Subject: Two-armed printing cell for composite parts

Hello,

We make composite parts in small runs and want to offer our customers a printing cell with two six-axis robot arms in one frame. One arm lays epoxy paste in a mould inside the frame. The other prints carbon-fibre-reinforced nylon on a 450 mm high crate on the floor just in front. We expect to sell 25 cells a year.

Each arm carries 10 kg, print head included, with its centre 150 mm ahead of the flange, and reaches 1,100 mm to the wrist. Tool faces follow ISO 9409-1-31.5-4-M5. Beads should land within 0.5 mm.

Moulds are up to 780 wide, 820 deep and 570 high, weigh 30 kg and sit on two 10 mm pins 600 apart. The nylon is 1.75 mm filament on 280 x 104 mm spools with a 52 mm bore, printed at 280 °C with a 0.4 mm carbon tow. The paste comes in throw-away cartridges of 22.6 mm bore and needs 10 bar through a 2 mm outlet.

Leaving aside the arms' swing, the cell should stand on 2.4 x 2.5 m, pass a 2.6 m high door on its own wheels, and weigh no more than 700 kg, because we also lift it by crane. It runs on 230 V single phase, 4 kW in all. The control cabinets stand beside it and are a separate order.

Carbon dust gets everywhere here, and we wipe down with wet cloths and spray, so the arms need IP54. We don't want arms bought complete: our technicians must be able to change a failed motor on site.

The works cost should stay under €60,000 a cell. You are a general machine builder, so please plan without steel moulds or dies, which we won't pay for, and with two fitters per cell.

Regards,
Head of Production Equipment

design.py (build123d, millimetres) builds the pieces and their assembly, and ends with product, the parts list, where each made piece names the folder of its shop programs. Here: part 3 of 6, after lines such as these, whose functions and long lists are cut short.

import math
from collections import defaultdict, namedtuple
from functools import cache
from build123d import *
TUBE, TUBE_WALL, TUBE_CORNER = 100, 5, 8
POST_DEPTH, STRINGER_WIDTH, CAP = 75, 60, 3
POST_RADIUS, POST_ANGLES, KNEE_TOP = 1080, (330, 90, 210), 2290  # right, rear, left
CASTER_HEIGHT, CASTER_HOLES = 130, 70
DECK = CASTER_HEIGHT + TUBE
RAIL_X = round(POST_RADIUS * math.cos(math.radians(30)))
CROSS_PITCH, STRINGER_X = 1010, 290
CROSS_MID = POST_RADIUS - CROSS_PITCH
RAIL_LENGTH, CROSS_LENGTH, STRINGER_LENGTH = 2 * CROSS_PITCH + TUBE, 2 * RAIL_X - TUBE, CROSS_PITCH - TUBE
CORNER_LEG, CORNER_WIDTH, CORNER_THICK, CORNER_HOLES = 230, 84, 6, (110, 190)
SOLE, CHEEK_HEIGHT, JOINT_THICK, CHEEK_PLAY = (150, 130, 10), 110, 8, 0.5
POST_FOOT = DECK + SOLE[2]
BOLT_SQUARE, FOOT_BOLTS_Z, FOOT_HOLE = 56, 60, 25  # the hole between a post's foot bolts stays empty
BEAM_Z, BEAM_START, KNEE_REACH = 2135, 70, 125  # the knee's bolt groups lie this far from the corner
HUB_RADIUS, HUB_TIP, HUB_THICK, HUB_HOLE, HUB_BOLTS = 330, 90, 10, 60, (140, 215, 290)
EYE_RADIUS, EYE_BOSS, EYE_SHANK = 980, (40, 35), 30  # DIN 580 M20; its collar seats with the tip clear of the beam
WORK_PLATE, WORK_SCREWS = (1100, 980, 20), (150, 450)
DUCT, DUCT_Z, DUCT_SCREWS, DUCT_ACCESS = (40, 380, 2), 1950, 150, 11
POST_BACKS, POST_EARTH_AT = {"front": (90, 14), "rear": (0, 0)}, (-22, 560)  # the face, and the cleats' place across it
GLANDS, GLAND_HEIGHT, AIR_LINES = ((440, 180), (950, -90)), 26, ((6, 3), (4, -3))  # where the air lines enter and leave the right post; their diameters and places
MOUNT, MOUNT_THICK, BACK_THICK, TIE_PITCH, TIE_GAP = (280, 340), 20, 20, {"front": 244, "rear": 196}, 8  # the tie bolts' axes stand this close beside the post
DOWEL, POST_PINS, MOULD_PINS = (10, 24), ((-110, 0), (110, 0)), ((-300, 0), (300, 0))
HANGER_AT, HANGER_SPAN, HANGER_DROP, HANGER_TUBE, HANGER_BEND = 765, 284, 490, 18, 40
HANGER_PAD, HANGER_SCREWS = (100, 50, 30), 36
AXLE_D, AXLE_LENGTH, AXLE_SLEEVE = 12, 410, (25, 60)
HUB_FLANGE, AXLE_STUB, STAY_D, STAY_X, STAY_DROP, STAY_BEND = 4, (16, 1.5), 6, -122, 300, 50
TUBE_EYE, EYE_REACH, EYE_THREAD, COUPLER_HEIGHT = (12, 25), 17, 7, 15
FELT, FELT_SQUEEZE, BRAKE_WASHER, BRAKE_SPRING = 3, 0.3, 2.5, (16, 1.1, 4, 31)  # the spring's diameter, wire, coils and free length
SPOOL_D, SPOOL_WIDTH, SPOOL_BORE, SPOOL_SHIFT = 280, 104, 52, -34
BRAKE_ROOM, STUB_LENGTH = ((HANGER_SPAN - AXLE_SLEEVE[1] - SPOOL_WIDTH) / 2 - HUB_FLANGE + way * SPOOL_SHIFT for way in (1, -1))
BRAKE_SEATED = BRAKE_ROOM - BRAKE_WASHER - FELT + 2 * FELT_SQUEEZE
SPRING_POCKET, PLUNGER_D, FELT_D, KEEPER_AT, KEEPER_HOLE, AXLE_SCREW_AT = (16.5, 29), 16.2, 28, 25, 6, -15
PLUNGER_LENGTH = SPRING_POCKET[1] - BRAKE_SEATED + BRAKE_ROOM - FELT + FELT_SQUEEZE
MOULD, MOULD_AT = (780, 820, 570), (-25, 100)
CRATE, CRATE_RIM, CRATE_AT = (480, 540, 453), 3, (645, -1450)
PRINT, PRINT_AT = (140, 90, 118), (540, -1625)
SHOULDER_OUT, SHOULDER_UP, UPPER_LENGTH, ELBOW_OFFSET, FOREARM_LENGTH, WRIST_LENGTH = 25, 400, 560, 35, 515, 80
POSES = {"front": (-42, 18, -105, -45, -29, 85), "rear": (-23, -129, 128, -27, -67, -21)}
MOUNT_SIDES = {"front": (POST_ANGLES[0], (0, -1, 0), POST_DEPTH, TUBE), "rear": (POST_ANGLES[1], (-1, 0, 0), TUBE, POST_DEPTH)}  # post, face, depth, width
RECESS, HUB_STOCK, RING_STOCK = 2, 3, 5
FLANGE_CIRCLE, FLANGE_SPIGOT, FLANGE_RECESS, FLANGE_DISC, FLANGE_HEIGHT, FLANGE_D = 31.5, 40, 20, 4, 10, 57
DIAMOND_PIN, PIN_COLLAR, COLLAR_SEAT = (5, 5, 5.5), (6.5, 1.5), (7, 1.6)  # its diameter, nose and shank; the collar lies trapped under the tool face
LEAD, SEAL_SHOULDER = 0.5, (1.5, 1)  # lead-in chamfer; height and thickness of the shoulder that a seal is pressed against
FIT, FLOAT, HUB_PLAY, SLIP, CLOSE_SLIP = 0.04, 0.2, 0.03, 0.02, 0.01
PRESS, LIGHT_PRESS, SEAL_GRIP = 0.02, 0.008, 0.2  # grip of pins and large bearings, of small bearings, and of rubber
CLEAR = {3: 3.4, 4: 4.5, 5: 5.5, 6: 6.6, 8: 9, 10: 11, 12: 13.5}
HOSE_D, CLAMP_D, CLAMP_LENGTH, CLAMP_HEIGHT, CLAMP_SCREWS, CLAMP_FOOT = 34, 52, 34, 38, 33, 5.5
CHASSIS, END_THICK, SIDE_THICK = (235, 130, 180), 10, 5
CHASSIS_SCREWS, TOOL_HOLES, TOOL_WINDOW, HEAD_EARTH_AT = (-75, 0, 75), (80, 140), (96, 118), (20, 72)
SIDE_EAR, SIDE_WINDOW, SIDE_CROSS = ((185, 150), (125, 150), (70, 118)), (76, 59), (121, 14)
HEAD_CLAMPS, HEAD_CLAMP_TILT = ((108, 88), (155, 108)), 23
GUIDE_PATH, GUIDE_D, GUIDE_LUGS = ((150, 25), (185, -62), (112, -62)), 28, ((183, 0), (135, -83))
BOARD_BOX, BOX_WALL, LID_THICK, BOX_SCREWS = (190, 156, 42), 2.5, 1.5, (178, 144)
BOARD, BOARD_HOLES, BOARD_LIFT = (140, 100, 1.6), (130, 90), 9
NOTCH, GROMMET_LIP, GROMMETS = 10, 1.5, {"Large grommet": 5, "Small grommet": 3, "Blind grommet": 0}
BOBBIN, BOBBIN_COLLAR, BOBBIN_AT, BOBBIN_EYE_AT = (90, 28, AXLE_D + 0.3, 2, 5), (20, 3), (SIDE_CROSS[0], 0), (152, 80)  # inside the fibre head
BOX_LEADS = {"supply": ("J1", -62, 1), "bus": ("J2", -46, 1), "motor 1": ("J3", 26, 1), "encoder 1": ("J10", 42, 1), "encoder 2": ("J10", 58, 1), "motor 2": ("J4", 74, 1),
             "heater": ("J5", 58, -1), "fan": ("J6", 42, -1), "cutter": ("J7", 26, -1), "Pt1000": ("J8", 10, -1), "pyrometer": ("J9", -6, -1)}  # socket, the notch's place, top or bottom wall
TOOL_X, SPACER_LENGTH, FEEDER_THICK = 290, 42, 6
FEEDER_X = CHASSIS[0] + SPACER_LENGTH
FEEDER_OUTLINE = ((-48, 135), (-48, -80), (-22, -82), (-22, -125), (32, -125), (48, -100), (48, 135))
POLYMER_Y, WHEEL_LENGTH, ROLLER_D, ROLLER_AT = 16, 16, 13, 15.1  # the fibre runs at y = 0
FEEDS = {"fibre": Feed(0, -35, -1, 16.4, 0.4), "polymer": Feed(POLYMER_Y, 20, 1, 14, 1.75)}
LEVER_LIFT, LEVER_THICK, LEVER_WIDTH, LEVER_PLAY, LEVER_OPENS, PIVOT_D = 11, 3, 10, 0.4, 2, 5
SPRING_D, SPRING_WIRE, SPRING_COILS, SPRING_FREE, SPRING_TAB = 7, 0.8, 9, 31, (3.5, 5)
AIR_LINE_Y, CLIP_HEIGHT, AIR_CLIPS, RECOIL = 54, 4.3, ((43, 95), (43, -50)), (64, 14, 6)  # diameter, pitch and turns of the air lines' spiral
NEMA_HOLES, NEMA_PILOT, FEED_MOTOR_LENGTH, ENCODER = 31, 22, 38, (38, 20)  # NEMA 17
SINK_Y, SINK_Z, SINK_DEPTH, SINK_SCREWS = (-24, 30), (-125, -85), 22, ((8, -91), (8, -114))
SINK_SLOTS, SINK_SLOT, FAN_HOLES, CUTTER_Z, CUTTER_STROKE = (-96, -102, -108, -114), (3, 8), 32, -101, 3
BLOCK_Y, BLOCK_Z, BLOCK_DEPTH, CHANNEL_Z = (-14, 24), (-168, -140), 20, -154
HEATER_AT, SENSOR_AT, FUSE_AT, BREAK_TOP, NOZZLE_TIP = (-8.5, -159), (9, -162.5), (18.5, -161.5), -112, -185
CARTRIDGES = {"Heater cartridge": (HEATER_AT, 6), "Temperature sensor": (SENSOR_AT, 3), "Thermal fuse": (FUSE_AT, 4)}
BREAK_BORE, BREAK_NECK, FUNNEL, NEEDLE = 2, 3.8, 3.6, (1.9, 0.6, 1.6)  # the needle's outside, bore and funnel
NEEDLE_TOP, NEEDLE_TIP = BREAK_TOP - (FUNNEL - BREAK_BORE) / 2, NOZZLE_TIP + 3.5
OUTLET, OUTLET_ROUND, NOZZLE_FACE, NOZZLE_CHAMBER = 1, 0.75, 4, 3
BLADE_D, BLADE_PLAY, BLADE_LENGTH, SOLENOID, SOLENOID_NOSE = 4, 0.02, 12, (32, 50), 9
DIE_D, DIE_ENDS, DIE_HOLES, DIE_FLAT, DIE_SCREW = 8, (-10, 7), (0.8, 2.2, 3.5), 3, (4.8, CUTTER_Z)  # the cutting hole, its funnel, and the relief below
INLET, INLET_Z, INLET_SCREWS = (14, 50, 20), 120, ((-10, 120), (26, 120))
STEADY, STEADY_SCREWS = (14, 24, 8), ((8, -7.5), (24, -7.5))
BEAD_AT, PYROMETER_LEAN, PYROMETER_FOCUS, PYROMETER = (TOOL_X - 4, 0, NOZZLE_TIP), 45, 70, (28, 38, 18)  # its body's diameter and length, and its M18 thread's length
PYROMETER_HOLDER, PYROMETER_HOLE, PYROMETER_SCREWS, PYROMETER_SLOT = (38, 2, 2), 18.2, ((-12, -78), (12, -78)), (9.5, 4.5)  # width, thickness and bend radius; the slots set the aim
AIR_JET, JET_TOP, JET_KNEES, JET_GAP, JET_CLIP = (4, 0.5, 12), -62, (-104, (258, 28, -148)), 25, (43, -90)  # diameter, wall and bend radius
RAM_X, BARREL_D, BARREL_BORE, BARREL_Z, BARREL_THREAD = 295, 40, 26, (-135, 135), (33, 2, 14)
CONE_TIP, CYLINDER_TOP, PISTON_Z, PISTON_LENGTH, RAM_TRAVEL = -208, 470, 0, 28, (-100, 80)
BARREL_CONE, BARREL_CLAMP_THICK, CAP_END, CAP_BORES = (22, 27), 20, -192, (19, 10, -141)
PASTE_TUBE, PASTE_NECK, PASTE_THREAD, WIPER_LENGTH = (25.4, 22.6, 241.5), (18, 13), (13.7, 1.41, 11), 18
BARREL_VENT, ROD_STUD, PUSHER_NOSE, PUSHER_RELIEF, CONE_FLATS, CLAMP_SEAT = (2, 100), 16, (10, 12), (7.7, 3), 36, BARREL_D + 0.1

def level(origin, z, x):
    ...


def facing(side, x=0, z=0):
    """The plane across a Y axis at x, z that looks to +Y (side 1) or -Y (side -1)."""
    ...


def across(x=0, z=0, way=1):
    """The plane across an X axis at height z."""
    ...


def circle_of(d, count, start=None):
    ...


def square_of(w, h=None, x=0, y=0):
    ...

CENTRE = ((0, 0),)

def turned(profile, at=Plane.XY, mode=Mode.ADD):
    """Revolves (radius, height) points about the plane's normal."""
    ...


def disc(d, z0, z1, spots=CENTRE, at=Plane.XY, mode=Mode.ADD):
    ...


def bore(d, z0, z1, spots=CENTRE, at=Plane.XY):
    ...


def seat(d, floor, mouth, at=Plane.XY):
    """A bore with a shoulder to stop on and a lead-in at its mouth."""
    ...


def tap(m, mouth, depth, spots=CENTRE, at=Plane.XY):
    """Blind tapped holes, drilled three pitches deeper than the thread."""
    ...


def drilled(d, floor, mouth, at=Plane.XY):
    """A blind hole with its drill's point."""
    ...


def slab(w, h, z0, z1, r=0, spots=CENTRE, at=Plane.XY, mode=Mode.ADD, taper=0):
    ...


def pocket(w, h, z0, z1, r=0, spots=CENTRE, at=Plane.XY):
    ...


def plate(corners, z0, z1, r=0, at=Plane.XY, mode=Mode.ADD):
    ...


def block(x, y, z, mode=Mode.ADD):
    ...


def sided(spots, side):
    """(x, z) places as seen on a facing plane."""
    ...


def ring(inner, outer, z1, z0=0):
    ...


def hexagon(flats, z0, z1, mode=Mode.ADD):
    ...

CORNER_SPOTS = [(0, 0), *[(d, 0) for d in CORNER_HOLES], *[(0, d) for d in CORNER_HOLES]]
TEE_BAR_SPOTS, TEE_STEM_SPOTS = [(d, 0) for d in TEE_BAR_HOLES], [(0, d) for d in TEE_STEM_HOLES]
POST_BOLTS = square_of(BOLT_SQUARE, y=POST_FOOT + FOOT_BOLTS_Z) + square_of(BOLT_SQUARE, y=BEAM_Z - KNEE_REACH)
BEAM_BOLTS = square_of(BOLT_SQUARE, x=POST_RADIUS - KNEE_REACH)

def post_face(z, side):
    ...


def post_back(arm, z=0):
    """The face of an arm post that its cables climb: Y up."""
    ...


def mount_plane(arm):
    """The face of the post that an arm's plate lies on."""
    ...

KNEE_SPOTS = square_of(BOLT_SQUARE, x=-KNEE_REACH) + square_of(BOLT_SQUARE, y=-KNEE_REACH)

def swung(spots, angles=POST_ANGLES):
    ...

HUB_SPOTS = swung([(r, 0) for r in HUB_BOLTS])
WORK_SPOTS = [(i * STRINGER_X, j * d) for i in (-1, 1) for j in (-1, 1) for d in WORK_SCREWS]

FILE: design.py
def make_spool_hub():
    """Its knurled spigot is pushed into the spool by hand, and the brake's spring keeps it there."""
    with BuildPart() as hub:
        turned([(AXLE_D / 2 + 0.1, -20), (SPOOL_BORE / 2 - 1, -20), (SPOOL_BORE / 2 + 0.04, -16), (SPOOL_BORE / 2 + 0.04, 0), (32, 0), (32, HUB_FLANGE), (AXLE_D / 2 + 0.1, HUB_FLANGE)])
    return hub.part


def make_axle_stub():
    """Welded into the right sleeve: the shoulder that the spool runs against."""
    outer, wall = AXLE_STUB
    return ring(outer - 2 * wall, outer, STUB_LENGTH + SPRING_POCKET[1])


def make_brake_spring():
    outer, wire = BRAKE_SPRING[:2]
    return ring(outer - 2 * wire, outer, BRAKE_SEATED)


STAY_TOP, STAY_END = -AXLE_SLEEVE[0] / 2, SPOOL_SHIFT - EYE_REACH + EYE_THREAD


def make_tube_stay():
    """Hangs from the left sleeve and holds the feed tube's eye under the spool. The origin is the middle of the axle."""
    with BuildPart() as stay:
        with BuildLine(Plane.XZ) as path:
            FilletPolyline((STAY_X, STAY_TOP), (STAY_X, -STAY_DROP), (STAY_END, -STAY_DROP), radius=STAY_BEND)
        with BuildSketch(Plane((STAY_X, 0, STAY_TOP))):
            Circle(STAY_D / 2)
        sweep(path=path.line)
    return stay.part


def make_tube_eye():
    """Carries the coupler at the reel's end of a feed tube."""
    side, length = TUBE_EYE
    with BuildPart() as eye:
        slab(side, side, 0, length)
        tap(6, 0, EYE_THREAD + 1.5, at=Plane.YX)
        bore(6, -side, side, at=across(0, EYE_REACH))
    return eye.part


def make_tube_coupler():
    """PC4-M6: the tube passes right through, and the collet grips it."""
    with BuildPart() as coupler:
        disc(6, -5, 0)
        hexagon(10, 0, COUPLER_HEIGHT - 3)
        disc(8, COUPLER_HEIGHT - 3, COUPLER_HEIGHT)
        bore(4, -5, COUPLER_HEIGHT)
    return coupler.part


def reel(d, width, bore_d, cheek, lip):
    """A full reel: its cheeks stand a lip above the winding."""
    half, rim = width / 2, d / 2
    with BuildPart() as part:
        turned([(bore_d / 2, -half), (rim, -half), (rim, cheek - half), (rim - lip, cheek - half), (rim - lip, half - cheek), (rim, half - cheek), (rim, half), (bore_d / 2, half)])
    return part.part


def make_mould():
    """The black tool that the rear arm prints on: a trough that narrows toward the back."""
    w, d, h = MOULD
    with BuildPart() as mould:
        slab(w, d, 0, h, 8)
        for y, x, half, depth in ((-d / 2, -15, 325, 535), (-60, -10, 250, 400), (d / 2, -35, 85, 130)):
            with BuildSketch(level((x, y, h + 10), (0, -1, 0), (0, 0, 1))):
                Ellipse(depth + 10, half)
        loft(mode=Mode.SUBTRACT)
        bore(DOWEL[0] + FIT, 0, 14, MOULD_PINS[:1])
        pocket(DOWEL[0] + 6, DOWEL[0] + FIT, 0, 14, 5, MOULD_PINS[1:])
    return mould.part


def make_crate():
    w, d, h = CRATE
    with BuildPart() as crate:
        slab(w - 30, d - 30, 0, h - 12, 14)
        for z in (h - 12, h - 50):
            slab(w, d, z, z + 12, 18)
        for z in (h - 120, h - 165):
            slab(w, d - 60, z, z + 12, 10)
        slab(8, d - 6, h - 40, h - 10, 0, [(x, 0) for x in (-195, -130, -45, 45, 130, 195)])
        slab(w - 6, 8, h - 155, h - 10, 0, [(0, y) for y in (-210, -70, 70, 210)])
        slab(66, d + 4, h - 115, h - 14, 3)  # the lid's latches
        pocket(w - 20, d - 20, h - CRATE_RIM, h, 10)
        pocket(w - 38, d - 38, 4, h - 8, 10)
        pocket(110, 32, -d, d, 14, [(-100, h - 200), (100, h - 200)], Plane.XZ)
    return crate.part


def make_printed_part():
    w, d, h = PRINT
    with BuildPart() as part:
        slab(w + 30, d + 24, 0, 3, 8)
        slab(w, d, 3, h, 14, taper=3)
    return part.part


# ================================================================ Head chassis
def end_plate():
    _, width, height = CHASSIS
    slab(width, height, 0, END_THICK)
    for side in (1, -1):
        tap(4, width / 2, 10, [(z, 0) for z in CHASSIS_SCREWS], across(0, END_THICK / 2, side))


def make_flange_adapter():
    """Mates with ISO 9409-1-31.5-4-M5; z = 2 lies on the tool face."""
    with BuildPart() as adapter:
        end_plate()
        seat(FLANGE_SPIGOT, -RECESS, 0, Plane.YX)
        bore(CLEAR[5], 0, END_THICK, circle_of(FLANGE_CIRCLE, 4))
        bore(DIAMOND_PIN[0], 0, END_THICK, [(FLANGE_CIRCLE / 2, 0)])
        bore(COLLAR_SEAT[0], 0, RECESS + COLLAR_SEAT[1], [(FLANGE_CIRCLE / 2, 0)])
        pocket(90, 36, 0, END_THICK, 10, [(0, -58), (0, 58)])
    return adapter.part

def make_tool_plate():
    with BuildPart() as part:
        end_plate()
        bore(CLEAR[5], 0, END_THICK, square_of(*TOOL_HOLES))
        pocket(*TOOL_WINDOW, 0, END_THICK, 10)
        bore(4, 0, END_THICK, [HEAD_EARTH_AT, *PYROMETER_SCREWS])
    return part.part


SIDE_SPOTS = [(x, z) for x in (END_THICK / 2 - RECESS, CHASSIS[0] - END_THICK / 2) for z in CHASSIS_SCREWS]
BOX_SPOTS = square_of(*BOX_SCREWS, x=SIDE_CROSS[0])


def make_side_plate():
    """X along the head, Y up."""
    length, half, (cross, bar) = CHASSIS[0] + 2, CHASSIS[2] / 2, SIDE_CROSS
    clamps = [(x + u, z + v) for x, z in HEAD_CLAMPS for u, v in swung([(0, -CLAMP_SCREWS), (0, CLAMP_SCREWS)], [HEAD_CLAMP_TILT])]
    with BuildPart() as side:
        plate([(-RECESS - 2, -half), (length, -half), (length, half), *SIDE_EAR, (-RECESS - 2, half)], 0, SIDE_THICK, 5)
        pocket(*SIDE_WINDOW, 0, SIDE_THICK, 8, square_of(SIDE_WINDOW[0] + bar, SIDE_WINDOW[1] + bar, cross))
        plate([(178, 88), (222, 88), (178, 140), (156, 140)], 0, SIDE_THICK, 4, mode=Mode.SUBTRACT)
        bore(CLEAR[4], 0, SIDE_THICK, SIDE_SPOTS)
        bore(CLEAR[3], 0, SIDE_THICK, BOX_SPOTS)
        bore(4, 0, SIDE_THICK, [*clamps, *GUIDE_LUGS])
        bore(CLEAR[6], 0, SIDE_THICK, [BOBBIN_AT, BOBBIN_EYE_AT])
    return side.part


def notch_plane(name):
    """In the middle of the box's wall: Z along the lead, Y toward the lid."""
    _, x, side = BOX_LEADS[name]
    return level((x, side * (BOARD_BOX[1] - BOX_WALL) / 2, BOARD_BOX[2] - NOTCH / 2), (0, -1, 0), (1, 0, 0))


def make_board_box():
    w, h, deep = BOARD_BOX
    with BuildPart() as box:
        slab(w, h, 0, deep, 7)
        pocket(w - 2 * BOX_WALL, h - 2 * BOX_WALL, BOX_WALL, deep, 4.5)
        slab(10, 10, BOX_WALL, deep, 4.9, square_of(BOX_SCREWS[0] - 1, BOX_SCREWS[1] - 1))
        disc(7.5, BOX_WALL, BOARD_LIFT, square_of(*BOARD_HOLES))
        bore(2.3, 0, deep, square_of(*BOX_SCREWS))
        bore(2.3, 0, BOARD_LIFT, square_of(*BOARD_HOLES))
        for name in BOX_LEADS:
            pocket(NOTCH, 2 * NOTCH, -BOX_WALL, BOX_WALL, 2, [(0, NOTCH / 2)], notch_plane(name))
    return box.part


def make_box_lid():
    """Shuts the box against carbon dust and keeps the grommets down; no lead passes it."""
    with BuildPart() as lid:
        slab(*BOARD_BOX[:2], 0, LID_THICK, 7)
        bore(CLEAR[3], 0, LID_THICK, square_of(*BOX_SCREWS))
    return lid.part


def grommet(lead_d):
    """Drawn free: the notch squeezes its slit shut round the lead."""
    wall, top = BOX_WALL / 2, NOTCH / 2 + SEAL_GRIP
    with BuildPart() as part:
        slab(2 * top, 4 * top, -wall, wall, 2, [(0, top)])
        for z in (-wall - GROMMET_LIP, wall):
            slab(NOTCH + 2 * GROMMET_LIP, 2 * (NOTCH + GROMMET_LIP), z, z + GROMMET_LIP, 3, [(0, NOTCH / 2)])
        block((-NOTCH, NOTCH), (top, 2 * NOTCH), (-NOTCH, NOTCH), Mode.SUBTRACT)
        if lead_d:
            bore(lead_d, -NOTCH, NOTCH)
            block((-SEAL_GRIP / 2, SEAL_GRIP / 2), (0, top), (-NOTCH, NOTCH), Mode.SUBTRACT)
    return part.part


def make_head_board():
    with BuildPart() as board:
        slab(*BOARD[:2], 0, BOARD[2])
        bore(3.2, 0, BOARD[2], square_of(*BOARD_HOLES))
    return board.part


def make_lead_guide():
    height = GUIDE_D / 2 + 3
    with BuildPart() as guide:
        with BuildLine(Plane.XY.offset(height)) as path:
            FilletPolyline(*sided(GUIDE_PATH, 1), radius=26)
        with BuildSketch(Plane(path.line @ 0, z_dir=path.line % 0)):
            Circle(GUIDE_D / 2)
            Circle(GUIDE_D / 2 - 3, mode=Mode.SUBTRACT)
        sweep(path=path.line)
        (x0, y0), (x1, y1) = lugs = sided(GUIDE_LUGS, 1)
        slab(38, 14, 0, CLAMP_FOOT, 5, [(x0 - 12, y0)])
        slab(14, 36, 0, CLAMP_FOOT, 5, [(x1, y1 - 11)])
        bore(CLEAR[4], 0, CLAMP_FOOT, lugs)
    return guide.part


# ================================================================ Fibre head
def feed_axis(strand):
    """(y, z) of a feeder's wheel."""
    feed = FEEDS[strand]
    nip = ROLLER_AT - (feed.wheel + ROLLER_D) / 2
    return feed.y + feed.side * (feed.wheel + nip) / 2, feed.z


FEEDER_FRONT = FEEDER_X + FEEDER_THICK
STRANDS = [(TOOL_X - FEEDER_FRONT, y) for y in (0, POLYMER_Y)]
FAN_AT = (POLYMER_Y / 2, sum(SINK_Z) / 2)
BREAK_SCREWS = [(y, FAN_AT[1] - FAN_HOLES / 2) for y in (0, POLYMER_Y)]


def make_feeder_plate():
    with BuildPart() as part:
        plate(FEEDER_OUTLINE, 0, FEEDER_THICK, 4)
        bore(CLEAR[5], 0, FEEDER_THICK, square_of(*TOOL_HOLES))
        bore(CLEAR[3], 0, FEEDER_THICK, [*SINK_SCREWS, *INLET_SCREWS, *STEADY_SCREWS])
        bore(CLEAR[3], 0, FEEDER_THICK, [DIE_SCREW])  # for the key
        bore(3, 0, FEEDER_THICK, [*AIR_CLIPS, JET_CLIP])
        for wheel in map(feed_axis, FEEDS):
            bore(NEMA_PILOT + 0.3, 0, FEEDER_THICK, [wheel])
            bore(CLEAR[3], 0, FEEDER_THICK, square_of(NEMA_HOLES, None, *wheel))
    return part.part


def make_spacer_pillar():
    with BuildPart() as pillar:
        hexagon(10, 0, SPACER_LENGTH)
        bore(5, 0, 12)
        bore(5, SPACER_LENGTH - 12, SPACER_LENGTH)
    return pillar.part


BOBBIN_AXLE = BOBBIN_COLLAR[1] + BOBBIN[1] + BRAKE_ROOM


def make_bobbin_axle():
    """z = 0 lies on the side plate; the thumb screw seats on its end."""
    r, (collar, thick) = AXLE_D / 2, BOBBIN_COLLAR
    with BuildPart() as axle:
        turned([(0, 0), (collar / 2, 0), (collar / 2, thick), (r, thick), (r, BOBBIN_AXLE - LEAD), (r - LEAD, BOBBIN_AXLE), (0, BOBBIN_AXLE)])
        tap(6, 0, 12, at=Plane.YX)
        tap(6, BOBBIN_AXLE, 12)
    return axle.part


def make_thumb_screw():
    """DIN 653 M6 x 10."""
    with BuildPart() as screw:
        disc(24, 0, 5)
        chamfer(screw.edges().filter_by(GeomType.CIRCLE), LEAD)
        disc(6, -10, 0)
    return screw.part


def make_feed_motor():
    with BuildPart() as motor:
        slab(42, 42, -FEED_MOTOR_LENGTH, 0)
        chamfer(motor.edges().filter_by(Axis.Z), 4)
        slab(ENCODER[0], ENCODER[0], -FEED_MOTOR_LENGTH - ENCODER[1], -FEED_MOTOR_LENGTH, 6)
        disc(NEMA_PILOT, 0, 2)
        slab(6, 14, -36, -28, 0, [(23, 0)])
        bore(5.1, -20, 2)
        bore(3, -5, 0, square_of(NEMA_HOLES))
    return motor.part


def make_feed_motor_shaft():
    with BuildPart() as shaft:
        disc(5, -19.9, 24)
        block((2, 3), (-3, 3), (8, 24), Mode.SUBTRACT)
    return shaft.part


def feed_wheel(strand):
    """A set screw bears on the shaft's flat."""
    with BuildPart() as wheel:
        disc(FEEDS[strand].wheel, 0, WHEEL_LENGTH)
        chamfer(wheel.edges().filter_by(GeomType.CIRCLE), LEAD)
        bore(5, 0, WHEEL_LENGTH)
        bore(3, 0, FEEDS[strand].wheel, at=across(0, WHEEL_LENGTH - 4))
    return wheel.part


def make_fibre_feed_wheel():
    """Plain, so that it doesn't break the fibres."""
    return feed_wheel("fibre")


def make_polymer_feed_wheel():
    """Knurled where the strand runs."""
    return feed_wheel("polymer")


SPRING_SEATED = NEMA_HOLES - LEVER_WIDTH


def make_idler_lever():
    """The wheel's axis is the origin and X points to the roller; the lever turns on one of the motor's screws."""
    corner, half, (tab, tab_length) = NEMA_HOLES / 2, LEVER_WIDTH / 2, SPRING_TAB
    with BuildPart() as lever:
        plate([(corner - half, -half), (corner + half, -half), (corner + half, corner + half), (-corner - 8, corner + half), (-corner - 8, corner - half), (corner - half, corner - half)], 0, LEVER_THICK, 3)
        disc(LEVER_WIDTH + 3, 0, LEVER_THICK, [(corner, corner)])
        block((-corner - tab / 2, -corner + tab / 2), (corner - half - tab_length, corner), (0, LEVER_THICK))
        bore(PIVOT_D, 0, LEVER_THICK, [(corner, corner)])
        bore(3, 0, LEVER_THICK, [(ROLLER_AT, 0)])
    return lever.part


def make_spring_seat():
    """Its tongue guides the spring, and stops the lever where it is open for threading."""
    half, (tab, tab_length) = LEVER_WIDTH / 2, SPRING_TAB
    stroke = round((NEMA_HOLES + tab / 2) * math.radians(LEVER_OPENS), 2)
    with BuildPart() as part:
        slab(LEVER_WIDTH, LEVER_WIDTH, 0, LEVER_THICK, 1.5)
        block((-tab / 2, tab / 2), (0, half + SPRING_SEATED - tab_length - stroke), (0, LEVER_THICK))
        bore(CLEAR[3], 0, LEVER_THICK)
    return part.part


def make_pivot_bush():
    return ring(3.3, PIVOT_D - 0.1, LEVER_THICK + LEVER_PLAY)


def make_idler_spring():
    return ring(SPRING_D - 2 * SPRING_WIRE, SPRING_D, SPRING_SEATED)


def make_pinch_roller_stud():
    with BuildPart() as stud:
        turned([(0, -LEVER_THICK), (1.5, -LEVER_THICK), (1.5, 0), (3, 0), (3, 1.6), (2, 1.6), (2, 6.8), (3, 6.8), (3, 9.5), (0, 9.5)])
        hexagon(2.5, 7.5, 9.5, Mode.SUBTRACT)
    return stud.part


def air_line_clip(d):
    """The screw's hole is the origin; the loop lies toward +X."""
    reach = AIR_LINE_Y - AIR_CLIPS[0][0]
    with BuildPart() as clip:
        block((-4.5, reach), (-4.5, 4.5), (0, 2.5))
        disc(2 * CLIP_HEIGHT, -4.5, 4.5, at=facing(1, reach, CLIP_HEIGHT))
        bore(d, -4.5, 4.5, at=facing(1, reach, CLIP_HEIGHT))
        bore(CLEAR[3], 0, 2.5)
    return clip.part


def make_heat_sink():
    """x = 0 lies on the feeder plate. It guides both strands, holds the heat breaks and houses the cutter."""
    cutter, front = facing(-1, STRANDS[0][0], CUTTER_Z), across()
    with BuildPart() as sink:
        block((0, SINK_DEPTH), SINK_Y, SINK_Z)
        pocket(100, SINK_SLOT[0], SINK_DEPTH - SINK_SLOT[1], SINK_DEPTH, 0, [(0, z) for z in SINK_SLOTS], front)
        bore(2, *SINK_Z, STRANDS)
        bore(6, SINK_Z[0], BREAK_TOP, STRANDS)
        bore(4.1, SINK_Z[1] - 8, SINK_Z[1], STRANDS)
        bore(DIE_HOLES[2], BREAK_TOP, CUTTER_Z, STRANDS[:1])
        bore(DIE_D, -DIE_ENDS[1], -SINK_Y[0], at=cutter)
        bore(3, 0, STRANDS[0][0], [DIE_SCREW], front)
        tap(10, -SINK_Y[0], SOLENOID_NOSE + 2.5, at=cutter)
        tap(3, SINK_DEPTH, 7, square_of(FAN_HOLES, None, *FAN_AT), front)
        bore(3, STRANDS[0][0], SINK_DEPTH, BREAK_SCREWS, front)
        tap(3, 0, 7, [(-y, z) for y, z in SINK_SCREWS], across(way=-1))
    return sink.part


def funnel(mouth, top, at=Plane.XY):
    turned([(0, top), (0, top - mouth / 2), (mouth / 2, top)], at, Mode.SUBTRACT)


def strand_tube(bottom, top):
    with BuildPart() as tube:
        add(ring(2, 4, top, bottom))
        funnel(FUNNEL, top)
    return tube.part


def guide_tube(strand):
    return strand_tube(SINK_Z[1] - 8, FEEDS[strand].z - 7)


def make_polymer_inlet_tube():
    """Leads the filament from the inlet block to just above the nip."""
    return strand_tube(FEEDS["polymer"].z + 7, INLET_Z - 2)


def make_fibre_guide_tube():
    return guide_tube("fibre")


def make_polymer_guide_tube():
    return guide_tube("polymer")


def make_heat_break():
    """z = 0 seals on the heater block; M6 below it."""
    top, shank = BREAK_TOP - BLOCK_Z[1], 3 - FIT
    with BuildPart() as part:
        turned([(BREAK_BORE / 2, -7), (2.4, -7), (3, -6.4), (3, -1.6), (2.3, -1.6), (2.3, 0), (4.5, 0), (4.5, 3), (BREAK_NECK / 2, 3), (BREAK_NECK / 2, 9), (shank, 9), (shank, top - LEAD), (shank - LEAD, top), (BREAK_BORE / 2, top)])
        pocket(2, 10, 0, 3, 0, [(-5, 0), (5, 0)])
        funnel(FUNNEL, top)
    return part.part


def make_fibre_needle():
    """The inner of two concentric nozzles: it guides the fibre to just above the outlet, and the melt flows down round it. z = 0 is its top."""
    outer, inner, mouth = NEEDLE
    with BuildPart() as needle:
        add(ring(inner, outer, 0, NEEDLE_TIP - NEEDLE_TOP))
        funnel(mouth, 0)
    return needle.part


def make_heater_block():
    """The polymer crosses to the melt chamber round the fibre; x = 0 is the nozzle's axis."""
    side = facing(1, 0, CHANNEL_Z)
    with BuildPart() as part:
        block((-BLOCK_DEPTH / 2, BLOCK_DEPTH / 2), BLOCK_Y, BLOCK_Z)
        tap(6, BLOCK_Z[1], 8, [(0, 0), (0, POLYMER_Y)])
        tap(6, -BLOCK_Z[0], 8, at=Plane.YX)
        bore(3, *BLOCK_Z)
        bore(2, CHANNEL_Z, BLOCK_Z[1], [(0, POLYMER_Y)])
        bore(2.5, 0, BLOCK_Y[1], at=side)
        bore(3, BLOCK_Y[1] - 5, BLOCK_Y[1], at=side)
        for (y, z), d in CARTRIDGES.values():
            bore(d, -BLOCK_DEPTH, BLOCK_DEPTH, [(y, z)], across())
            bore(3, BLOCK_Z[0], z, [(0, y)])
    return part.part


def make_nozzle():
    """M6, hardened. The fibre turns round the polished radius of the outlet, and the flat face irons the bead."""
    tip, outlet, chamber = NOZZLE_TIP - BLOCK_Z[0], OUTLET / 2, NOZZLE_CHAMBER / 2
    with BuildPart() as nozzle:
        turned([(outlet, tip), (NOZZLE_FACE / 2, tip), (5.5, tip + 8), (5.5, 0), (2.3, 0), (2.3, 1.6), (3, 1.6), (3, 6.4), (2.4, 7), (chamber, 7), (chamber, tip + 2.5), (outlet, tip + 1.9)])
        fillet(nozzle.faces().sort_by(Axis.Z)[0].inner_wires()[0].edges(), OUTLET_ROUND)
        pocket(2, 12, tip, 0, 0, [(-6, 0), (6, 0)])
    return nozzle.part


def make_nozzle_sock():
    middle, width = [(0, sum(BLOCK_Y) / 2)], BLOCK_Y[1] - BLOCK_Y[0]
    with BuildPart() as sock:
        slab(BLOCK_DEPTH + 7, width + 7, BLOCK_Z[0] - 9, SINK_Z[0] - 3, 6, middle)
        chamfer(sock.faces().sort_by(Axis.Z)[0].edges(), 5)
        pocket(BLOCK_DEPTH, width, BLOCK_Z[0], 0, 0, middle)
        bore(12, NOZZLE_TIP, 0)
        bore(6, 0, BLOCK_DEPTH, [HEATER_AT, SENSOR_AT, FUSE_AT], across())
        for (y, z), _ in CARTRIDGES.values():  # slits to the rim let it slip off past the leads
            block((0, BLOCK_DEPTH), (y - 1.75, y + 1.75), (z, 0), Mode.SUBTRACT)
        bore(7, 0, 2 * BLOCK_Y[1], at=facing(1, 0, CHANNEL_Z))
    return sock.part


def make_cutter_die():
    """A hardened bush that guides the blade along Z. The fibre is sheared at the small hole only; its tail gives way in the wide one, so a cut leaves no slug."""
    (edge, mouth, relief), r = DIE_HOLES, (DIE_D - FIT) / 2
    with BuildPart() as die:
        turned([(BLADE_D / 2, DIE_ENDS[0] + LEAD), (BLADE_D / 2 + LEAD, DIE_ENDS[0]), (r, DIE_ENDS[0]), (r, DIE_ENDS[1] - LEAD), (r - LEAD, DIE_ENDS[1]), (BLADE_D / 2, DIE_ENDS[1])])
        bore(edge, 0, r, at=facing(-1))
        funnel(mouth, r, facing(-1))
        bore(relief, 0, DIE_D, at=facing(1))
        block((-DIE_D, -DIE_FLAT), (-r, r), (DIE_SCREW[0] - 2, DIE_ENDS[1]), Mode.SUBTRACT)  # for the set screw that clocks it
    return die.part


def make_cutter_blade():
    """A hollow-ground punch that shears the fibre against the die; its tail is bonded into the plunger."""
    with BuildPart() as blade:
        turned([(0, -5), (1.1, -5), (1.5 - FIT / 2, -4.6), (1.5 - FIT / 2, 0), ((BLADE_D - BLADE_PLAY) / 2, 0), ((BLADE_D - BLADE_PLAY) / 2, BLADE_LENGTH), (1.73, BLADE_LENGTH), (0, BLADE_LENGTH - 1)])
    return blade.part


def make_cutter_solenoid():
    r, length = SOLENOID[0] / 2, SOLENOID[1]
    with BuildPart() as part:
        turned([(0, -length), (r, -length), (r, 0), (5, 0), (5, SOLENOID_NOSE), (2.55, SOLENOID_NOSE), (2.55, -10), (7.05, -10), (7.05, -42), (0, -42)])
    return part.part


def make_cutter_plunger():
    end = SOLENOID_NOSE + 1
    with BuildPart() as part:
        turned([(0, -42), (7, -42), (7, -10 - CUTTER_STROKE), (2.5, -10 - CUTTER_STROKE), (2.5, end), (1.5, end), (1.5, end - 6), (0, end - 6)])
    return part.part


def make_sink_fan():
    with BuildPart() as fan:
        slab(40, 40, 0, 10, 3)
        bore(37, 0, 10)
        disc(20, 0, 10)
        with BuildSketch(Plane.XY.offset(2)):
            with PolarLocations(14, 7):
                Rectangle(12, 2.5, rotation=25)
        extrude(amount=7)
        bore(CLEAR[3], 0, 10, square_of(FAN_HOLES))
    return fan.part


def make_fan_guard():
    with BuildPart() as guard:
        slab(40, 40, 0, 1, 3)
        for outer in (37, 26, 15):
            bore(outer, 0, 1)
            disc(outer - 8, 0, 1)
        slab(40, 2, 0, 1)
        slab(2, 40, 0, 1)
        bore(CLEAR[3], 0, 1, square_of(FAN_HOLES))
    return guard.part


def make_inlet_block():
    """Takes the couplers of the two 4 mm PTFE feed tubes, and the polymer's inlet tube from below."""
    deep, wide, high = INLET
    with BuildPart() as inlet:
        slab(wide, high, 0, deep, 0, [(POLYMER_Y / 2, INLET_Z)], across())
        tap(6, INLET_Z + high / 2, 6.5, STRANDS)
        bore(2, INLET_Z - high, INLET_Z + high, STRANDS)
        drilled(4.1, 2, high, level((*STRANDS[1], INLET_Z), (0, 0, -1), (1, 0, 0)))
        bore(3, 0, deep, INLET_SCREWS, across())
    return inlet.part


def make_tube_steady():
    """Holds the top of the polymer's guide tube under its feed wheel."""
    (deep, wide, high), z = STEADY, STEADY_SCREWS[0][1]
    with BuildPart() as steady:
        slab(wide, high, 0, deep, 3, [(POLYMER_Y, z)], across())
        bore(4.3, z - high, z + high, STRANDS[1:])
        pocket(4.3, 2 * high, 0, STRANDS[1][0], 0, [(POLYMER_Y, z)], across())
        bore(2.3, 0, deep, STEADY_SCREWS, across())
    return steady.part


def jet_path():
    """Down the feeder plate's edge, round behind the hot end, and straight at the bead."""
    x, knee, bead = FEEDER_FRONT + CLIP_HEIGHT, Vector(JET_KNEES[1]), Vector(BEAD_AT)
    return [Vector(x, AIR_LINE_Y, JET_TOP), Vector(x, AIR_LINE_Y, JET_KNEES[0]), knee, bead + (knee - bead).normalized() * JET_GAP]


def make_air_jet():
    """The 6 x 4 air line is pushed over its upper end."""
    outer, wall, radius = AIR_JET
    with BuildPart() as jet:
        with BuildLine() as path:
            corners = jet_path()
            start = corners[0]
            for before, corner, after in zip(corners, corners[1:], corners[2:]):
                into, onward = (corner - before).normalized(), (after - corner).normalized()
                back = radius * math.tan(math.radians(into.get_angle(onward)) / 2)
                Line(start, corner - into * back)
                start = corner + onward * back
                TangentArc(corner - into * back, start, tangent=into)
            Line(start, corners[-1])
        with BuildSketch(Plane(corners[0])):
            Circle(outer / 2)
            Circle(outer / 2 - wall, mode=Mode.SUBTRACT)
        sweep(path=path.line)
    return jet.part


# The pyrometer's shoulder: Z runs up its line of sight.
PYROMETER_SEAT = Plane(Pos(BEAD_AT) * Rot(0, -PYROMETER_LEAN, 0)).offset(PYROMETER_FOCUS + PYROMETER[1])
HOLDER_X, HOLDER_TOP = CHASSIS[0] - END_THICK, PYROMETER_SCREWS[0][1] + PYROMETER_SLOT[0]
HOLDER_REACH = (HOLDER_X - PYROMETER_SEAT.origin.X) / PYROMETER_SEAT.x_dir.X
HOLDER_KNEE, HOLDER_END = (PYROMETER_SEAT.from_local_coords((x, 0, 0)) for x in (HOLDER_REACH, -PYROMETER[0] / 2))


def make_pyrometer_holder():
    """A bent strip on the inside of the tool plate."""
    width, thick, radius = PYROMETER_HOLDER
    end, rise = HOLDER_END + PYROMETER_SEAT.z_dir * thick, thick * math.tan(math.radians(90 - PYROMETER_LEAN) / 2)
    outside, inside = (HOLDER_X, HOLDER_KNEE.Z), (HOLDER_X - thick, HOLDER_KNEE.Z + rise)
    with BuildPart() as holder:
        with BuildSketch(Plane.XZ) as side:
            Polygon((HOLDER_X, HOLDER_TOP), (HOLDER_X - thick, HOLDER_TOP), inside, (end.X, end.Z), (HOLDER_END.X, HOLDER_END.Z), outside, align=None)
            for corner, r in ((outside, radius + thick), (inside, radius)):
                fillet(side.vertices().sort_by_distance((*corner, 0))[0], r)
        extrude(amount=width / 2, both=True)
        with BuildSketch(across(HOLDER_X)):
            with Locations(*PYROMETER_SCREWS):
                SlotOverall(*PYROMETER_SLOT, rotation=90)
        extrude(amount=-thick, mode=Mode.SUBTRACT)
        bore(PYROMETER_HOLE, 0, thick, at=PYROMETER_SEAT)
    return holder.part


def make_pyrometer_nut():
    with BuildPart() as nut:
        hexagon(24, 0, 4)
        bore(18, 0, 4)
    return nut.part


def make_pyrometer():
    """z = 0 is its shoulder; it looks down."""
    r, body, thread = PYROMETER[0] / 2, *PYROMETER[1:]
    with BuildPart() as part:
        turned([(0, 2 - body), (8, 2 - body), (8, -body), (r, -body), (r, 0), (9, 0), (9, thread), (0, thread)])
    return part.part


# ================================================================ Ram extruder
def make_barrel():
    """Backs the cartridge's wall; a cone behind each thread leads it in."""
    (m, pitch, depth), (near, far) = BARREL_THREAD, BARREL_CONE
    tapped, core = depth + 2 * pitch, (m - pitch) / 2
    with BuildPart() as barrel:
        disc(BARREL_D, *BARREL_Z)
        bore(BARREL_BORE, *BARREL_Z)
        for end in (Plane.XY.offset(BARREL_Z[0]), Plane.YX.offset(-BARREL_Z[1])):
            turned([(0, 0), (m / 2, 0), (m / 2, tapped), (core, tapped), (core, near), (BARREL_BORE / 2, far), (0, far)], end, Mode.SUBTRACT)
        bore(BARREL_VENT[0], 0, BARREL_D, at=across(0, BARREL_VENT[1], -1))  # lets air in behind the piston
    return barrel.part


def make_retainer_cap():
    """Takes the cartridge's thrust, and is unscrewed to change it; no paste touches it."""
    (m, _, depth), end, (wide, narrow, step) = BARREL_THREAD, CAP_END - BARREL_Z[0], CAP_BORES
    with BuildPart() as cone:
        turned([(0, end), (7.5, end), (BARREL_D / 2 - 1, -16), (BARREL_D / 2 - 1, 0), (m / 2 - 1.5, 0), (m / 2 - 1.5, 3), (m / 2, 3), (m / 2, depth - 1), (m / 2 - 1, depth), (0, depth)])
        bore(narrow, end, depth)
        bore(wide, step - BARREL_Z[0], depth)
        pocket(4, BARREL_D, end, -3, 0, [(way * (CONE_FLATS / 2 + 2), 0) for way in (-1, 1)])
    return cone.part


PASTE_SEAT = BARREL_Z[0] + BARREL_THREAD[2]


def make_paste_cartridge():
    """z = 0 is its shoulder."""
    (outer, inner, length), (neck, neck_length), (thread, _, depth) = PASTE_TUBE, PASTE_NECK, PASTE_THREAD
    with BuildPart() as cartridge:
        disc(outer, 0, length)
        disc(neck, -neck_length, 0)
        bore(inner, 2, length)
        bore(6, -neck_length, 2)
        bore(thread, -neck_length, depth - neck_length)
    return cartridge.part


def make_paste_nozzle():
    """z = 0 lies on the cartridge's neck."""
    (thread, _, depth), mouth, stem = PASTE_THREAD, PASTE_SEAT - PASTE_NECK[1], CAP_BORES[1] / 2 - 0.1
    tip, end = CONE_TIP - mouth, CAP_END - mouth
    with BuildPart() as nozzle:
        turned([(1, tip), (2, tip), (stem, end), (stem, -4), (8, -4), (8, 0), (thread / 2, 0), (thread / 2, depth), (3, depth), (3, end)])
    return nozzle.part


def make_cartridge_piston():
    """Drawn free: its two lips stand outside the cartridge's bore. z = 0 is its back, which is threaded for the pusher."""
    r, low = PASTE_TUBE[1] / 2, -WIPER_LENGTH
    lips = [(r + out, z + run) for z in (low, -4) for out, run in ((-0.6, 0), (SEAL_GRIP, 1), (SEAL_GRIP, 2), (-0.6, 4))]
    with BuildPart() as piston:
        turned([(0, low), *lips, (0, 0)])
        bore(PUSHER_NOSE[0], -PUSHER_NOSE[1] - 1.5, 0)
    return piston.part


def make_ram_pusher():
    """The cartridge is spun on by hand until its piston seats on this threaded nose, so that the ram can draw back at the end of a bead."""
    r, nose, end = PASTE_TUBE[1] / 2 - 0.3, PUSHER_NOSE[0] / 2, -PUSHER_NOSE[1]
    with BuildPart() as pusher:
        turned([(0, end), (nose - 1, end), (nose, end + 1), (nose, -PUSHER_RELIEF[1]), (PUSHER_RELIEF[0] / 2, -PUSHER_RELIEF[1]), (PUSHER_RELIEF[0] / 2, 0),
                (r - 1, 0), (r, 1), (r, PISTON_LENGTH - 1), (r - 1, PISTON_LENGTH), (0, PISTON_LENGTH)])
        tap(8, PISTON_LENGTH, ROD_STUD + 2)
    return pusher.part


def make_ram_cylinder():
    (m, _, depth), top = BARREL_THREAD, CYLINDER_TOP - BARREL_Z[1]
    with BuildPart() as part:
        turned([(6.05, -depth), (m / 2, -depth), (m / 2, 0), (27, 0), (27, 36), (23, 40), (23, top - 95), (20, top - 90), (20, top - 30), (16, top - 28), (16, top), (0, top), (0, 226), (6.05, 226)])
    return part.part


def make_ram_rod():
    with BuildPart() as rod:
        disc(12, 0, BARREL_Z[1] + 225 - RAM_TRAVEL[1] - PISTON_Z - PISTON_LENGTH)
        disc(8, -ROD_STUD, 0)
    return rod.part


PINCH_X = RAM_X - CHASSIS[0] + BARREL_D / 2 + 12


def barrel_clamp_outline():
    x, foot = RAM_X - CHASSIS[0], TOOL_HOLES[0] / 2 + 9
    side = [(0, foot), (18, foot), (x + 11, 27), (x + 22, 14), (PINCH_X + 8, 14)]
    with BuildSketch() as plan:
        Polygon(*[(u, -v) for u, v in side], *side[::-1], align=None)
        fillet(plan.vertices().filter_by_position(Axis.X, 1, x + 23), 11)
    return plan.sketch


def make_barrel_clamp():
    """A slit collar; x = 0 lies on the tool plate."""
    x, half = RAM_X - CHASSIS[0], BARREL_CLAMP_THICK / 2
    with BuildPart() as clamp:
        extrude(barrel_clamp_outline(), half, both=True)
        seat(CLAMP_SEAT, -half, half, Plane((x, 0, 0)))
        block((x, x + 60), (-1, 1), (-half, half), Mode.SUBTRACT)
        bore(CLEAR[5], 0, 20, at=facing(1, PINCH_X))
        bore(5, -20, 0, at=facing(1, PINCH_X))
        tap(5, 0, 11, [(-TOOL_HOLES[0] / 2, 0), (TOOL_HOLES[0] / 2, 0)], across(way=-1))
    return clamp.part


# ================================================================ Copies, joints and order of assembly
places, bodies, catalogue = defaultdict(list), defaultdict(list, frame=[]), {}
joins, joints, stops, springs, couples, drives, tools, cables, order = ([] for _ in range(9))
UP, DOWN, FLIP = (0, 0, 1), (0, 0, -1), Rot(180, 0, 0)


def point(place, at=(0, 0, 0)):
    return [round(v, 4) for v in (place * Pos(at)).position]


def direction(place, way=UP):
    return [round(v, 7) for v in ((place * Pos(way)).position - place.position).normalized()]


def copy_of(piece, body, place):
    places[piece].append(place)
    bodies[body].append(f"{piece}-{len(places[piece])}")
    return bodies[body][-1]


def put(steps, names, place=Pos(), way=UP, travel=80):
    steps.append({"put": names, "from": direction(place, way), "travel": travel} if steps else {"put": names})
    return names


def fit(steps, piece, body, place, way=UP, travel=80, onto=None, how="press"):
    """Places one copy, which comes in along its own axis unless another way is given."""
    name = put(steps, [copy_of(piece, body, place)], place, way, travel)[0]
    if onto:
        joins.append([name, onto, how])
    return name


def screws(steps, size, body, place, spots=CENTRE, kind="Cap screw", travel=None):
    standard = {"Cap screw": "ISO4762", "Hex bolt": "ISO4017", "Countersunk screw": "ISO10642", "Set screw": "ISO4026", "Tapping screw": "TAPPING", "Nut": "ISO4032"}[kind]
    catalogue[f"{kind} {size}"] = {"bought": f"{standard} {size}"}
    return put(steps, [copy_of(f"{kind} {size}", body, place * Pos(x, y)) for x, y in spots], place, UP, travel or float(size.partition("x")[2] or 20) + 4)


def tucked_screws(steps, size, place, spots, kind, lift):
    """Screws under an overhang: they come in from the side before they go down their holes."""
    for side in (-1, 1):
        names = screws([], size, "frame", place, [(x, y) for x, y in spots if y * side > 0], kind)
        steps.append({"put": names, "path": [[lift * v for v in direction(place)], [120 * v for v in direction(place, (0, side, 0))]]})


def bolt_through(steps, length, grip, place, spots):
    screws(steps, f"M12x{length}", "frame", place * Pos(0, 0, grip / 2), spots, "Hex bolt")
    screws(steps, "M12", "frame", place * FLIP * Pos(0, 0, grip / 2), [(x, -y) for x, y in spots], "Nut")


def crush_tubes(steps, piece, member, place, spots):
    names = put(steps, [copy_of(piece, "frame", place * Pos(x, y)) for x, y in spots], place, UP, 110)
    joins.extend([name, member, "weld"] for name in names)


def rivet_nuts(steps, m, member, place, spots):
    names = put(steps, [copy_of(f"Rivet nut M{m}", "frame", place * Pos(x, y)) for x, y in spots], place, UP, 30)
    joins.extend([name, member, "crimp"] for name in names)


def earth_point(steps, place, body="frame"):
    fit(steps, "Earth lock washer", body, place, travel=10)
    fit(steps, "Earth lug", body, place * up(0.5), travel=10)
    screws(steps, "M4x6" if body == "frame" else "M4x8", body, place * up(1.3))


def washers(steps, piece, body, place, spots):
    put(steps, [copy_of(piece, body, place * Pos(x, y)) for x, y in spots], place, UP, 20)


def group(name, steps):
    order.append({"group": name, "steps": steps})
    return [f"@{name}"]


def hinge(name, on, place, way=UP, **more):
    joints.append({"name": name, "type": "hinge", "on": on, "moves": name, "at": point(place), "axis": direction(place, way), **more})
    return name


def up(z):
    return Pos(0, 0, z)


def post_place(angle, z=0):
    return Rot(0, 0, angle) * Pos(POST_RADIUS, 0, z)


def gland_place(k):
    return post_place(POST_ANGLES[0]) * post_face(*GLANDS[k]).location


def back_place(arm, z=0):
    return post_place(MOUNT_SIDES[arm][0]) * post_back(arm, z).location


def post_earth(arm):
    return back_place(arm) * Pos(*POST_EARTH_AT) * Rot(0, 0, 180)


HANGER = Pos(*swung([(HANGER_AT, 0)])[0], BEAM_Z + TUBE / 2 + HANGER_PAD[2] + HANGER_TUBE / 2)
SPOOL = HANGER * across(SPOOL_SHIFT, -HANGER_DROP).location
SPOOL_EYE = HANGER * level((SPOOL_SHIFT - EYE_REACH, 0, -HANGER_DROP - STAY_DROP), (1, 0, 0), DOWN).location


def tube_eye(steps, body, place):
    fit(steps, "Tube eye", body, place, travel=20)
    fit(steps, "Tube coupler", body, place * across(TUBE_EYE[0] / 2, EYE_REACH).location, travel=20)


def drag_brake(steps, body, face):
    """Felt, washer and spring on the face of the bobbin. The felt is a finger-tight push fit on its axle."""
    felt = fit(steps, "Drag washer", body, face * up(-FELT_SQUEEZE), travel=40)
    fit(steps, "Washer M12", body, face * up(FELT - 2 * FELT_SQUEEZE), travel=40)
    fit(steps, "Brake spring", body, face * up(BRAKE_ROOM - BRAKE_SEATED), travel=40)
    return felt

def build_frame():
    steps, z = [], DECK - TUBE / 2
    middle = fit(steps, "Middle member", "frame", Pos(0, CROSS_MID, z))
    members, bearers, tees = [middle], {}, []
    for way in (-1, 1):
        stringers = [fit(steps, "Stringer", "frame", Pos(x, CROSS_MID, z) * Rot(0, 0, way * 90), UP, 120, middle, "weld") for x in (-STRINGER_X, STRINGER_X)]
        members.append(fit(steps, "End member", "frame", Pos(0, CROSS_MID + way * CROSS_PITCH, z), (0, way, 0)))
        joins.extend([stringer, members[-1], "weld"] for stringer in stringers)
        bearers |= {stringer: [(x, way * y) for y in WORK_SCREWS] for stringer, x in zip(stringers, (-STRINGER_X, STRINGER_X))}
        tees += [(Pos(x, CROSS_MID + way * CROSS_PITCH, DECK) * Rot(0, 0, 90 + 90 * way), members[-1], stringer) for stringer, x in zip(stringers, (-STRINGER_X, STRINGER_X))]
    rails = []
    for way in (1, -1):
        place = Pos(way * RAIL_X, CROSS_MID, z) * Rot(0, 0, 90)
        rails.append(fit(steps, "Rail", "frame", place, (0, -way, 0)))
        joins.extend([member, rails[-1], "weld"] for member in members)
        tees.append((Pos(way * RAIL_X, CROSS_MID, DECK) * Rot(0, 0, 90 * way), rails[-1], middle))
        for end in (-1, 1):
            fit(steps, "Rail cap", "frame", place * across(end * RAIL_LENGTH / 2, 0, end).location, onto=rails[-1], how="weld")
    for angle, under in zip(POST_ANGLES, (rails[0], members[-1], rails[1])):
        sole = fit(steps, "Post sole", "frame", post_place(angle, DECK), onto=under, how="weld")
        for turn in (0, 180):
            fit(steps, "Post cheek", "frame", post_place(angle, POST_FOOT) * Rot(0, 0, turn) * Plane.XZ.location * up(POST_DEPTH / 2 + CHEEK_PLAY), (0, 1, 0), onto=sole, how="weld")
    weldment, steps = group("base weldment", steps), []
    put(steps, weldment)
    for turn, (i, j) in zip((0, 90, 180, 270), ((-1, -1), (1, -1), (1, 1), (-1, 1))):
        corner = Pos(i * RAIL_X, CROSS_MID + j * CROSS_PITCH)
        rivet_nuts(steps, 8, rails[i < 0], corner * up(CASTER_HEIGHT) * FLIP, square_of(CASTER_HOLES))
        rivet_nuts(steps, 10, rails[i < 0], corner * up(DECK), [(0, -j * d) for d in (0, *CORNER_HOLES)])
        rivet_nuts(steps, 10, members[1 + (j > 0)], corner * up(DECK), [(-i * d, 0) for d in CORNER_HOLES])
        put(steps, [copy_of(piece, "frame", corner * up(CASTER_HEIGHT)) for piece in ("Levelling caster", "Caster pad")], way=DOWN)
        tucked_screws(steps, "M8x25", corner * up(CASTER_HEIGHT - 7) * FLIP, square_of(CASTER_HOLES), "Hex bolt", 26)
        fit(steps, "Corner plate", "frame", corner * up(DECK) * Rot(0, 0, turn))
        screws(steps, "M10x25", "frame", corner * up(DECK + CORNER_THICK) * Rot(0, 0, turn), CORNER_SPOTS, "Hex bolt")
    for place, bar, stem in tees:
        rivet_nuts(steps, 10, bar, place, TEE_BAR_SPOTS)
        rivet_nuts(steps, 10, stem, place, TEE_STEM_SPOTS)
        fit(steps, "Tee plate", "frame", place)
        screws(steps, "M10x25", "frame", place * up(CORNER_THICK), TEE_BAR_SPOTS + TEE_STEM_SPOTS, "Hex bolt")
    for stringer, spots in bearers.items():
        rivet_nuts(steps, 8, stringer, Pos(0, CROSS_MID, DECK), spots)
    work_plate = fit(steps, "Work plate", "frame", Pos(0, CROSS_MID, DECK))
    screws(steps, "M8x40", "frame", Pos(0, CROSS_MID, DECK + WORK_PLATE[2]), WORK_SPOTS, "Countersunk screw")
    for angle, piece in zip(POST_ANGLES, ("Arm post", "Rear arm post", "Post")):
        welded = []
        post = fit(welded, piece, "frame", post_place(angle))
        crush_tubes(welded, "Short crush tube", post, post_place(angle) * Plane.XZ.location, POST_BOLTS)
        put(steps, group(f"post at {angle}", welded), travel=130)
        if piece == "Arm post":
            for k in range(len(GLANDS)):
                fit(steps, "Cable gland", "frame", gland_place(k))
        elif piece == "Post":
            rivet_nuts(steps, 6, post, post_place(angle) * across(TUBE / 2, DUCT_Z).location, [(0, -DUCT_SCREWS), (0, DUCT_SCREWS)])
        bolt_through(steps, 110, POST_DEPTH + 2 * (JOINT_THICK + CHEEK_PLAY), post_place(angle, POST_FOOT + FOOT_BOLTS_Z) * Plane.XZ.location, square_of(BOLT_SQUARE))

    beams = {}
    for angle, piece in zip(POST_ANGLES, ("Hanger beam", "Top beam", "Top beam")):
        welded = []
        beam = fit(welded, piece, "frame", Rot(0, 0, angle) * up(BEAM_Z))
        fit(welded, "Eye boss", "frame", Rot(0, 0, angle) * Pos(EYE_RADIUS, 0, BEAM_Z + TUBE / 2), onto=beam, how="weld")
        crush_tubes(welded, "Short crush tube", beam, Rot(0, 0, angle) * up(BEAM_Z) * Plane.XZ.location, BEAM_BOLTS)
        crush_tubes(welded, "Long crush tube", beam, Rot(0, 0, angle) * up(BEAM_Z), [(r, 0) for r in HUB_BOLTS])
        beams[beam] = group(f"beam at {angle}", welded)
    top = []
    fit(top, "Hub plate", "frame", up(BEAM_Z - TUBE / 2 - HUB_THICK))
    for beam in beams.values():
        put(top, beam)
    fit(top, "Hub plate", "frame", up(BEAM_Z + TUBE / 2))
    bolt_through(top, 140, TUBE + 2 * HUB_THICK, up(BEAM_Z), HUB_SPOTS)
    for angle in POST_ANGLES:
        fit(top, "Eye bolt", "frame", Rot(0, 0, angle) * Pos(EYE_RADIUS, 0, BEAM_Z + TUBE / 2 + EYE_BOSS[1]))
    put(steps, group("top", top), travel=260)
    for angle in POST_ANGLES:
        knee = post_place(angle, BEAM_Z) * Plane.XZ.location
        fit(steps, "Knee plate", "frame", knee * up(POST_DEPTH / 2))
        fit(steps, "Knee plate", "frame", knee * up(-POST_DEPTH / 2 - JOINT_THICK), DOWN)
        bolt_through(steps, 110, POST_DEPTH + 2 * JOINT_THICK, knee, KNEE_SPOTS)
    duct = post_place(POST_ANGLES[2], DUCT_Z) * Pos((TUBE + DUCT[0]) / 2, 0)
    fit(steps, "Cable duct", "frame", duct, (1, 0, 0))
    screws(steps, "M6x16", "frame", duct * across(DUCT[2] - DUCT[0] / 2).location, [(0, -DUCT_SCREWS), (0, DUCT_SCREWS)], travel=60)

    hanger, pad_place = [], Rot(0, 0, POST_ANGLES[0]) * Pos(HANGER_AT, 0, BEAM_Z + TUBE / 2)
    pad = fit(hanger, "Hanger pad", "frame", pad_place)
    bow = fit(hanger, "Hanger bow", "frame", HANGER, onto=pad, how="weld")
    sleeves = [HANGER * level((way * HANGER_SPAN / 2, 0, -HANGER_DROP), (-way, 0, 0), DOWN).location for way in (-1, 1)]
    left, right = [fit(hanger, "Axle sleeve", "frame", place, (1, 0, 0), onto=bow, how="weld") for place in sleeves]
    ends = [SPOOL * turn * up(SPOOL_WIDTH / 2) for turn in (Pos(), FLIP)]
    fit(hanger, "Axle stub", "frame", ends[0] * up(HUB_FLANGE), DOWN, 40, right, "weld")
    fit(hanger, "Tube stay", "frame", HANGER * up(-HANGER_DROP), DOWN, 20, left, "weld")
    rivet_nuts(steps, 8, next(iter(beams)), pad_place, [(-HANGER_SCREWS, 0), (HANGER_SCREWS, 0)])
    square = POST_ANGLES[0] - 270  # turned square to the beam, the hanger passes over it
    path = [point(Rot(0, 0, square), move) for move in ((45, 0, 5), (0, 0, 555), (-60, 0, 0), (0, 0, 260))]
    steps.append({"put": group("hanger", hanger), "turn": {"at": point(HANGER), "axis": list(UP), "angle": square}, "path": path})
    screws(steps, "M8x50", "frame", pad_place * up(HANGER_PAD[2]), [(-HANGER_SCREWS, 0), (HANGER_SCREWS, 0)])
    tube_eye(steps, "frame", SPOOL_EYE)
    floor, brake, loaded = sleeves[0] * up(AXLE_SLEEVE[1] / 2 - SPRING_POCKET[1]), [], []
    fit(steps, "Brake spring", "frame", floor, travel=40)
    plunger = fit(brake, "Brake plunger", "frame", floor * up(BRAKE_SEATED))
    felt = fit(brake, "Brake felt", "frame", floor * up(BRAKE_SEATED + PLUNGER_LENGTH), onto=plunger, how="glue")
    put(steps, group("spool brake", brake), floor, travel=40)
    screws(steps, "M3x6", "frame", sleeves[0] * facing(1, 0, KEEPER_AT).location * up(AXLE_SLEEVE[0] / 2))
    spool = fit(loaded, "Filament spool", "spool", SPOOL)
    hubs = [fit(loaded, "Spool hub", "spool", end, onto=spool) for end in ends]
    put(steps, group("spool", loaded), way=(0, -1, 0), travel=200)
    # To change the spool the axle is drawn to the left until the spool is free; the brake stays in its sleeve.
    fit(steps, "Spool axle", "frame", SPOOL * up(-SPOOL_SHIFT), DOWN, AXLE_LENGTH)
    for place in sleeves:
        screws(steps, "M6x6", "frame", place * across(AXLE_D / 2 + 6, AXLE_SCREW_AT).location, kind="Set screw")
    hinge("spool", "frame", SPOOL, holds_by=[felt, hubs[1]])
    for x, y in MOULD_PINS:
        fit(steps, "Locating pin", "frame", Pos(*MOULD_AT) * Pos(x, y, DECK + WORK_PLATE[2] - DOWEL[1] / 2), onto=work_plate)
    fit(steps, "Mould", "frame", Pos(*MOULD_AT, DECK + WORK_PLATE[2]), onto=work_plate, how="rests")
    return steps


LINK_NAMES = ("column", "upper arm", "elbow", "forearm", "wrist", "flange")
UPRIGHT = level((0, 0, 0), (1, 0, 0), UP).location


@cache
def links(arm):
    """The places of an arm's base and six links in its pose, and the names of their bodies."""
    q = POSES[arm]
    base = post_place(MOUNT_SIDES[arm][0]) * mount_plane(arm).location * up(MOUNT_THICK)
    column = base * Rot(0, 0, -q[0])
    upper = column * Pos(SHOULDER_OUT, 0, SHOULDER_UP) * Rot(0, q[1], 0)
    elbow = upper * Pos(UPPER_LENGTH, 0) * Rot(0, q[2], 0)
    forearm = elbow * up(ELBOW_OFFSET) * Rot(-q[3], 0, 0)
    wrist = forearm * Pos(FOREARM_LENGTH, 0) * Rot(0, q[4], 0)
    flange = wrist * Pos(WRIST_LENGTH, 0) * Rot(-q[5], 0, 0)
    return (base, column, upper, elbow, forearm, wrist, flange), ("frame", *(f"{arm} {name}" for name in LINK_NAMES))
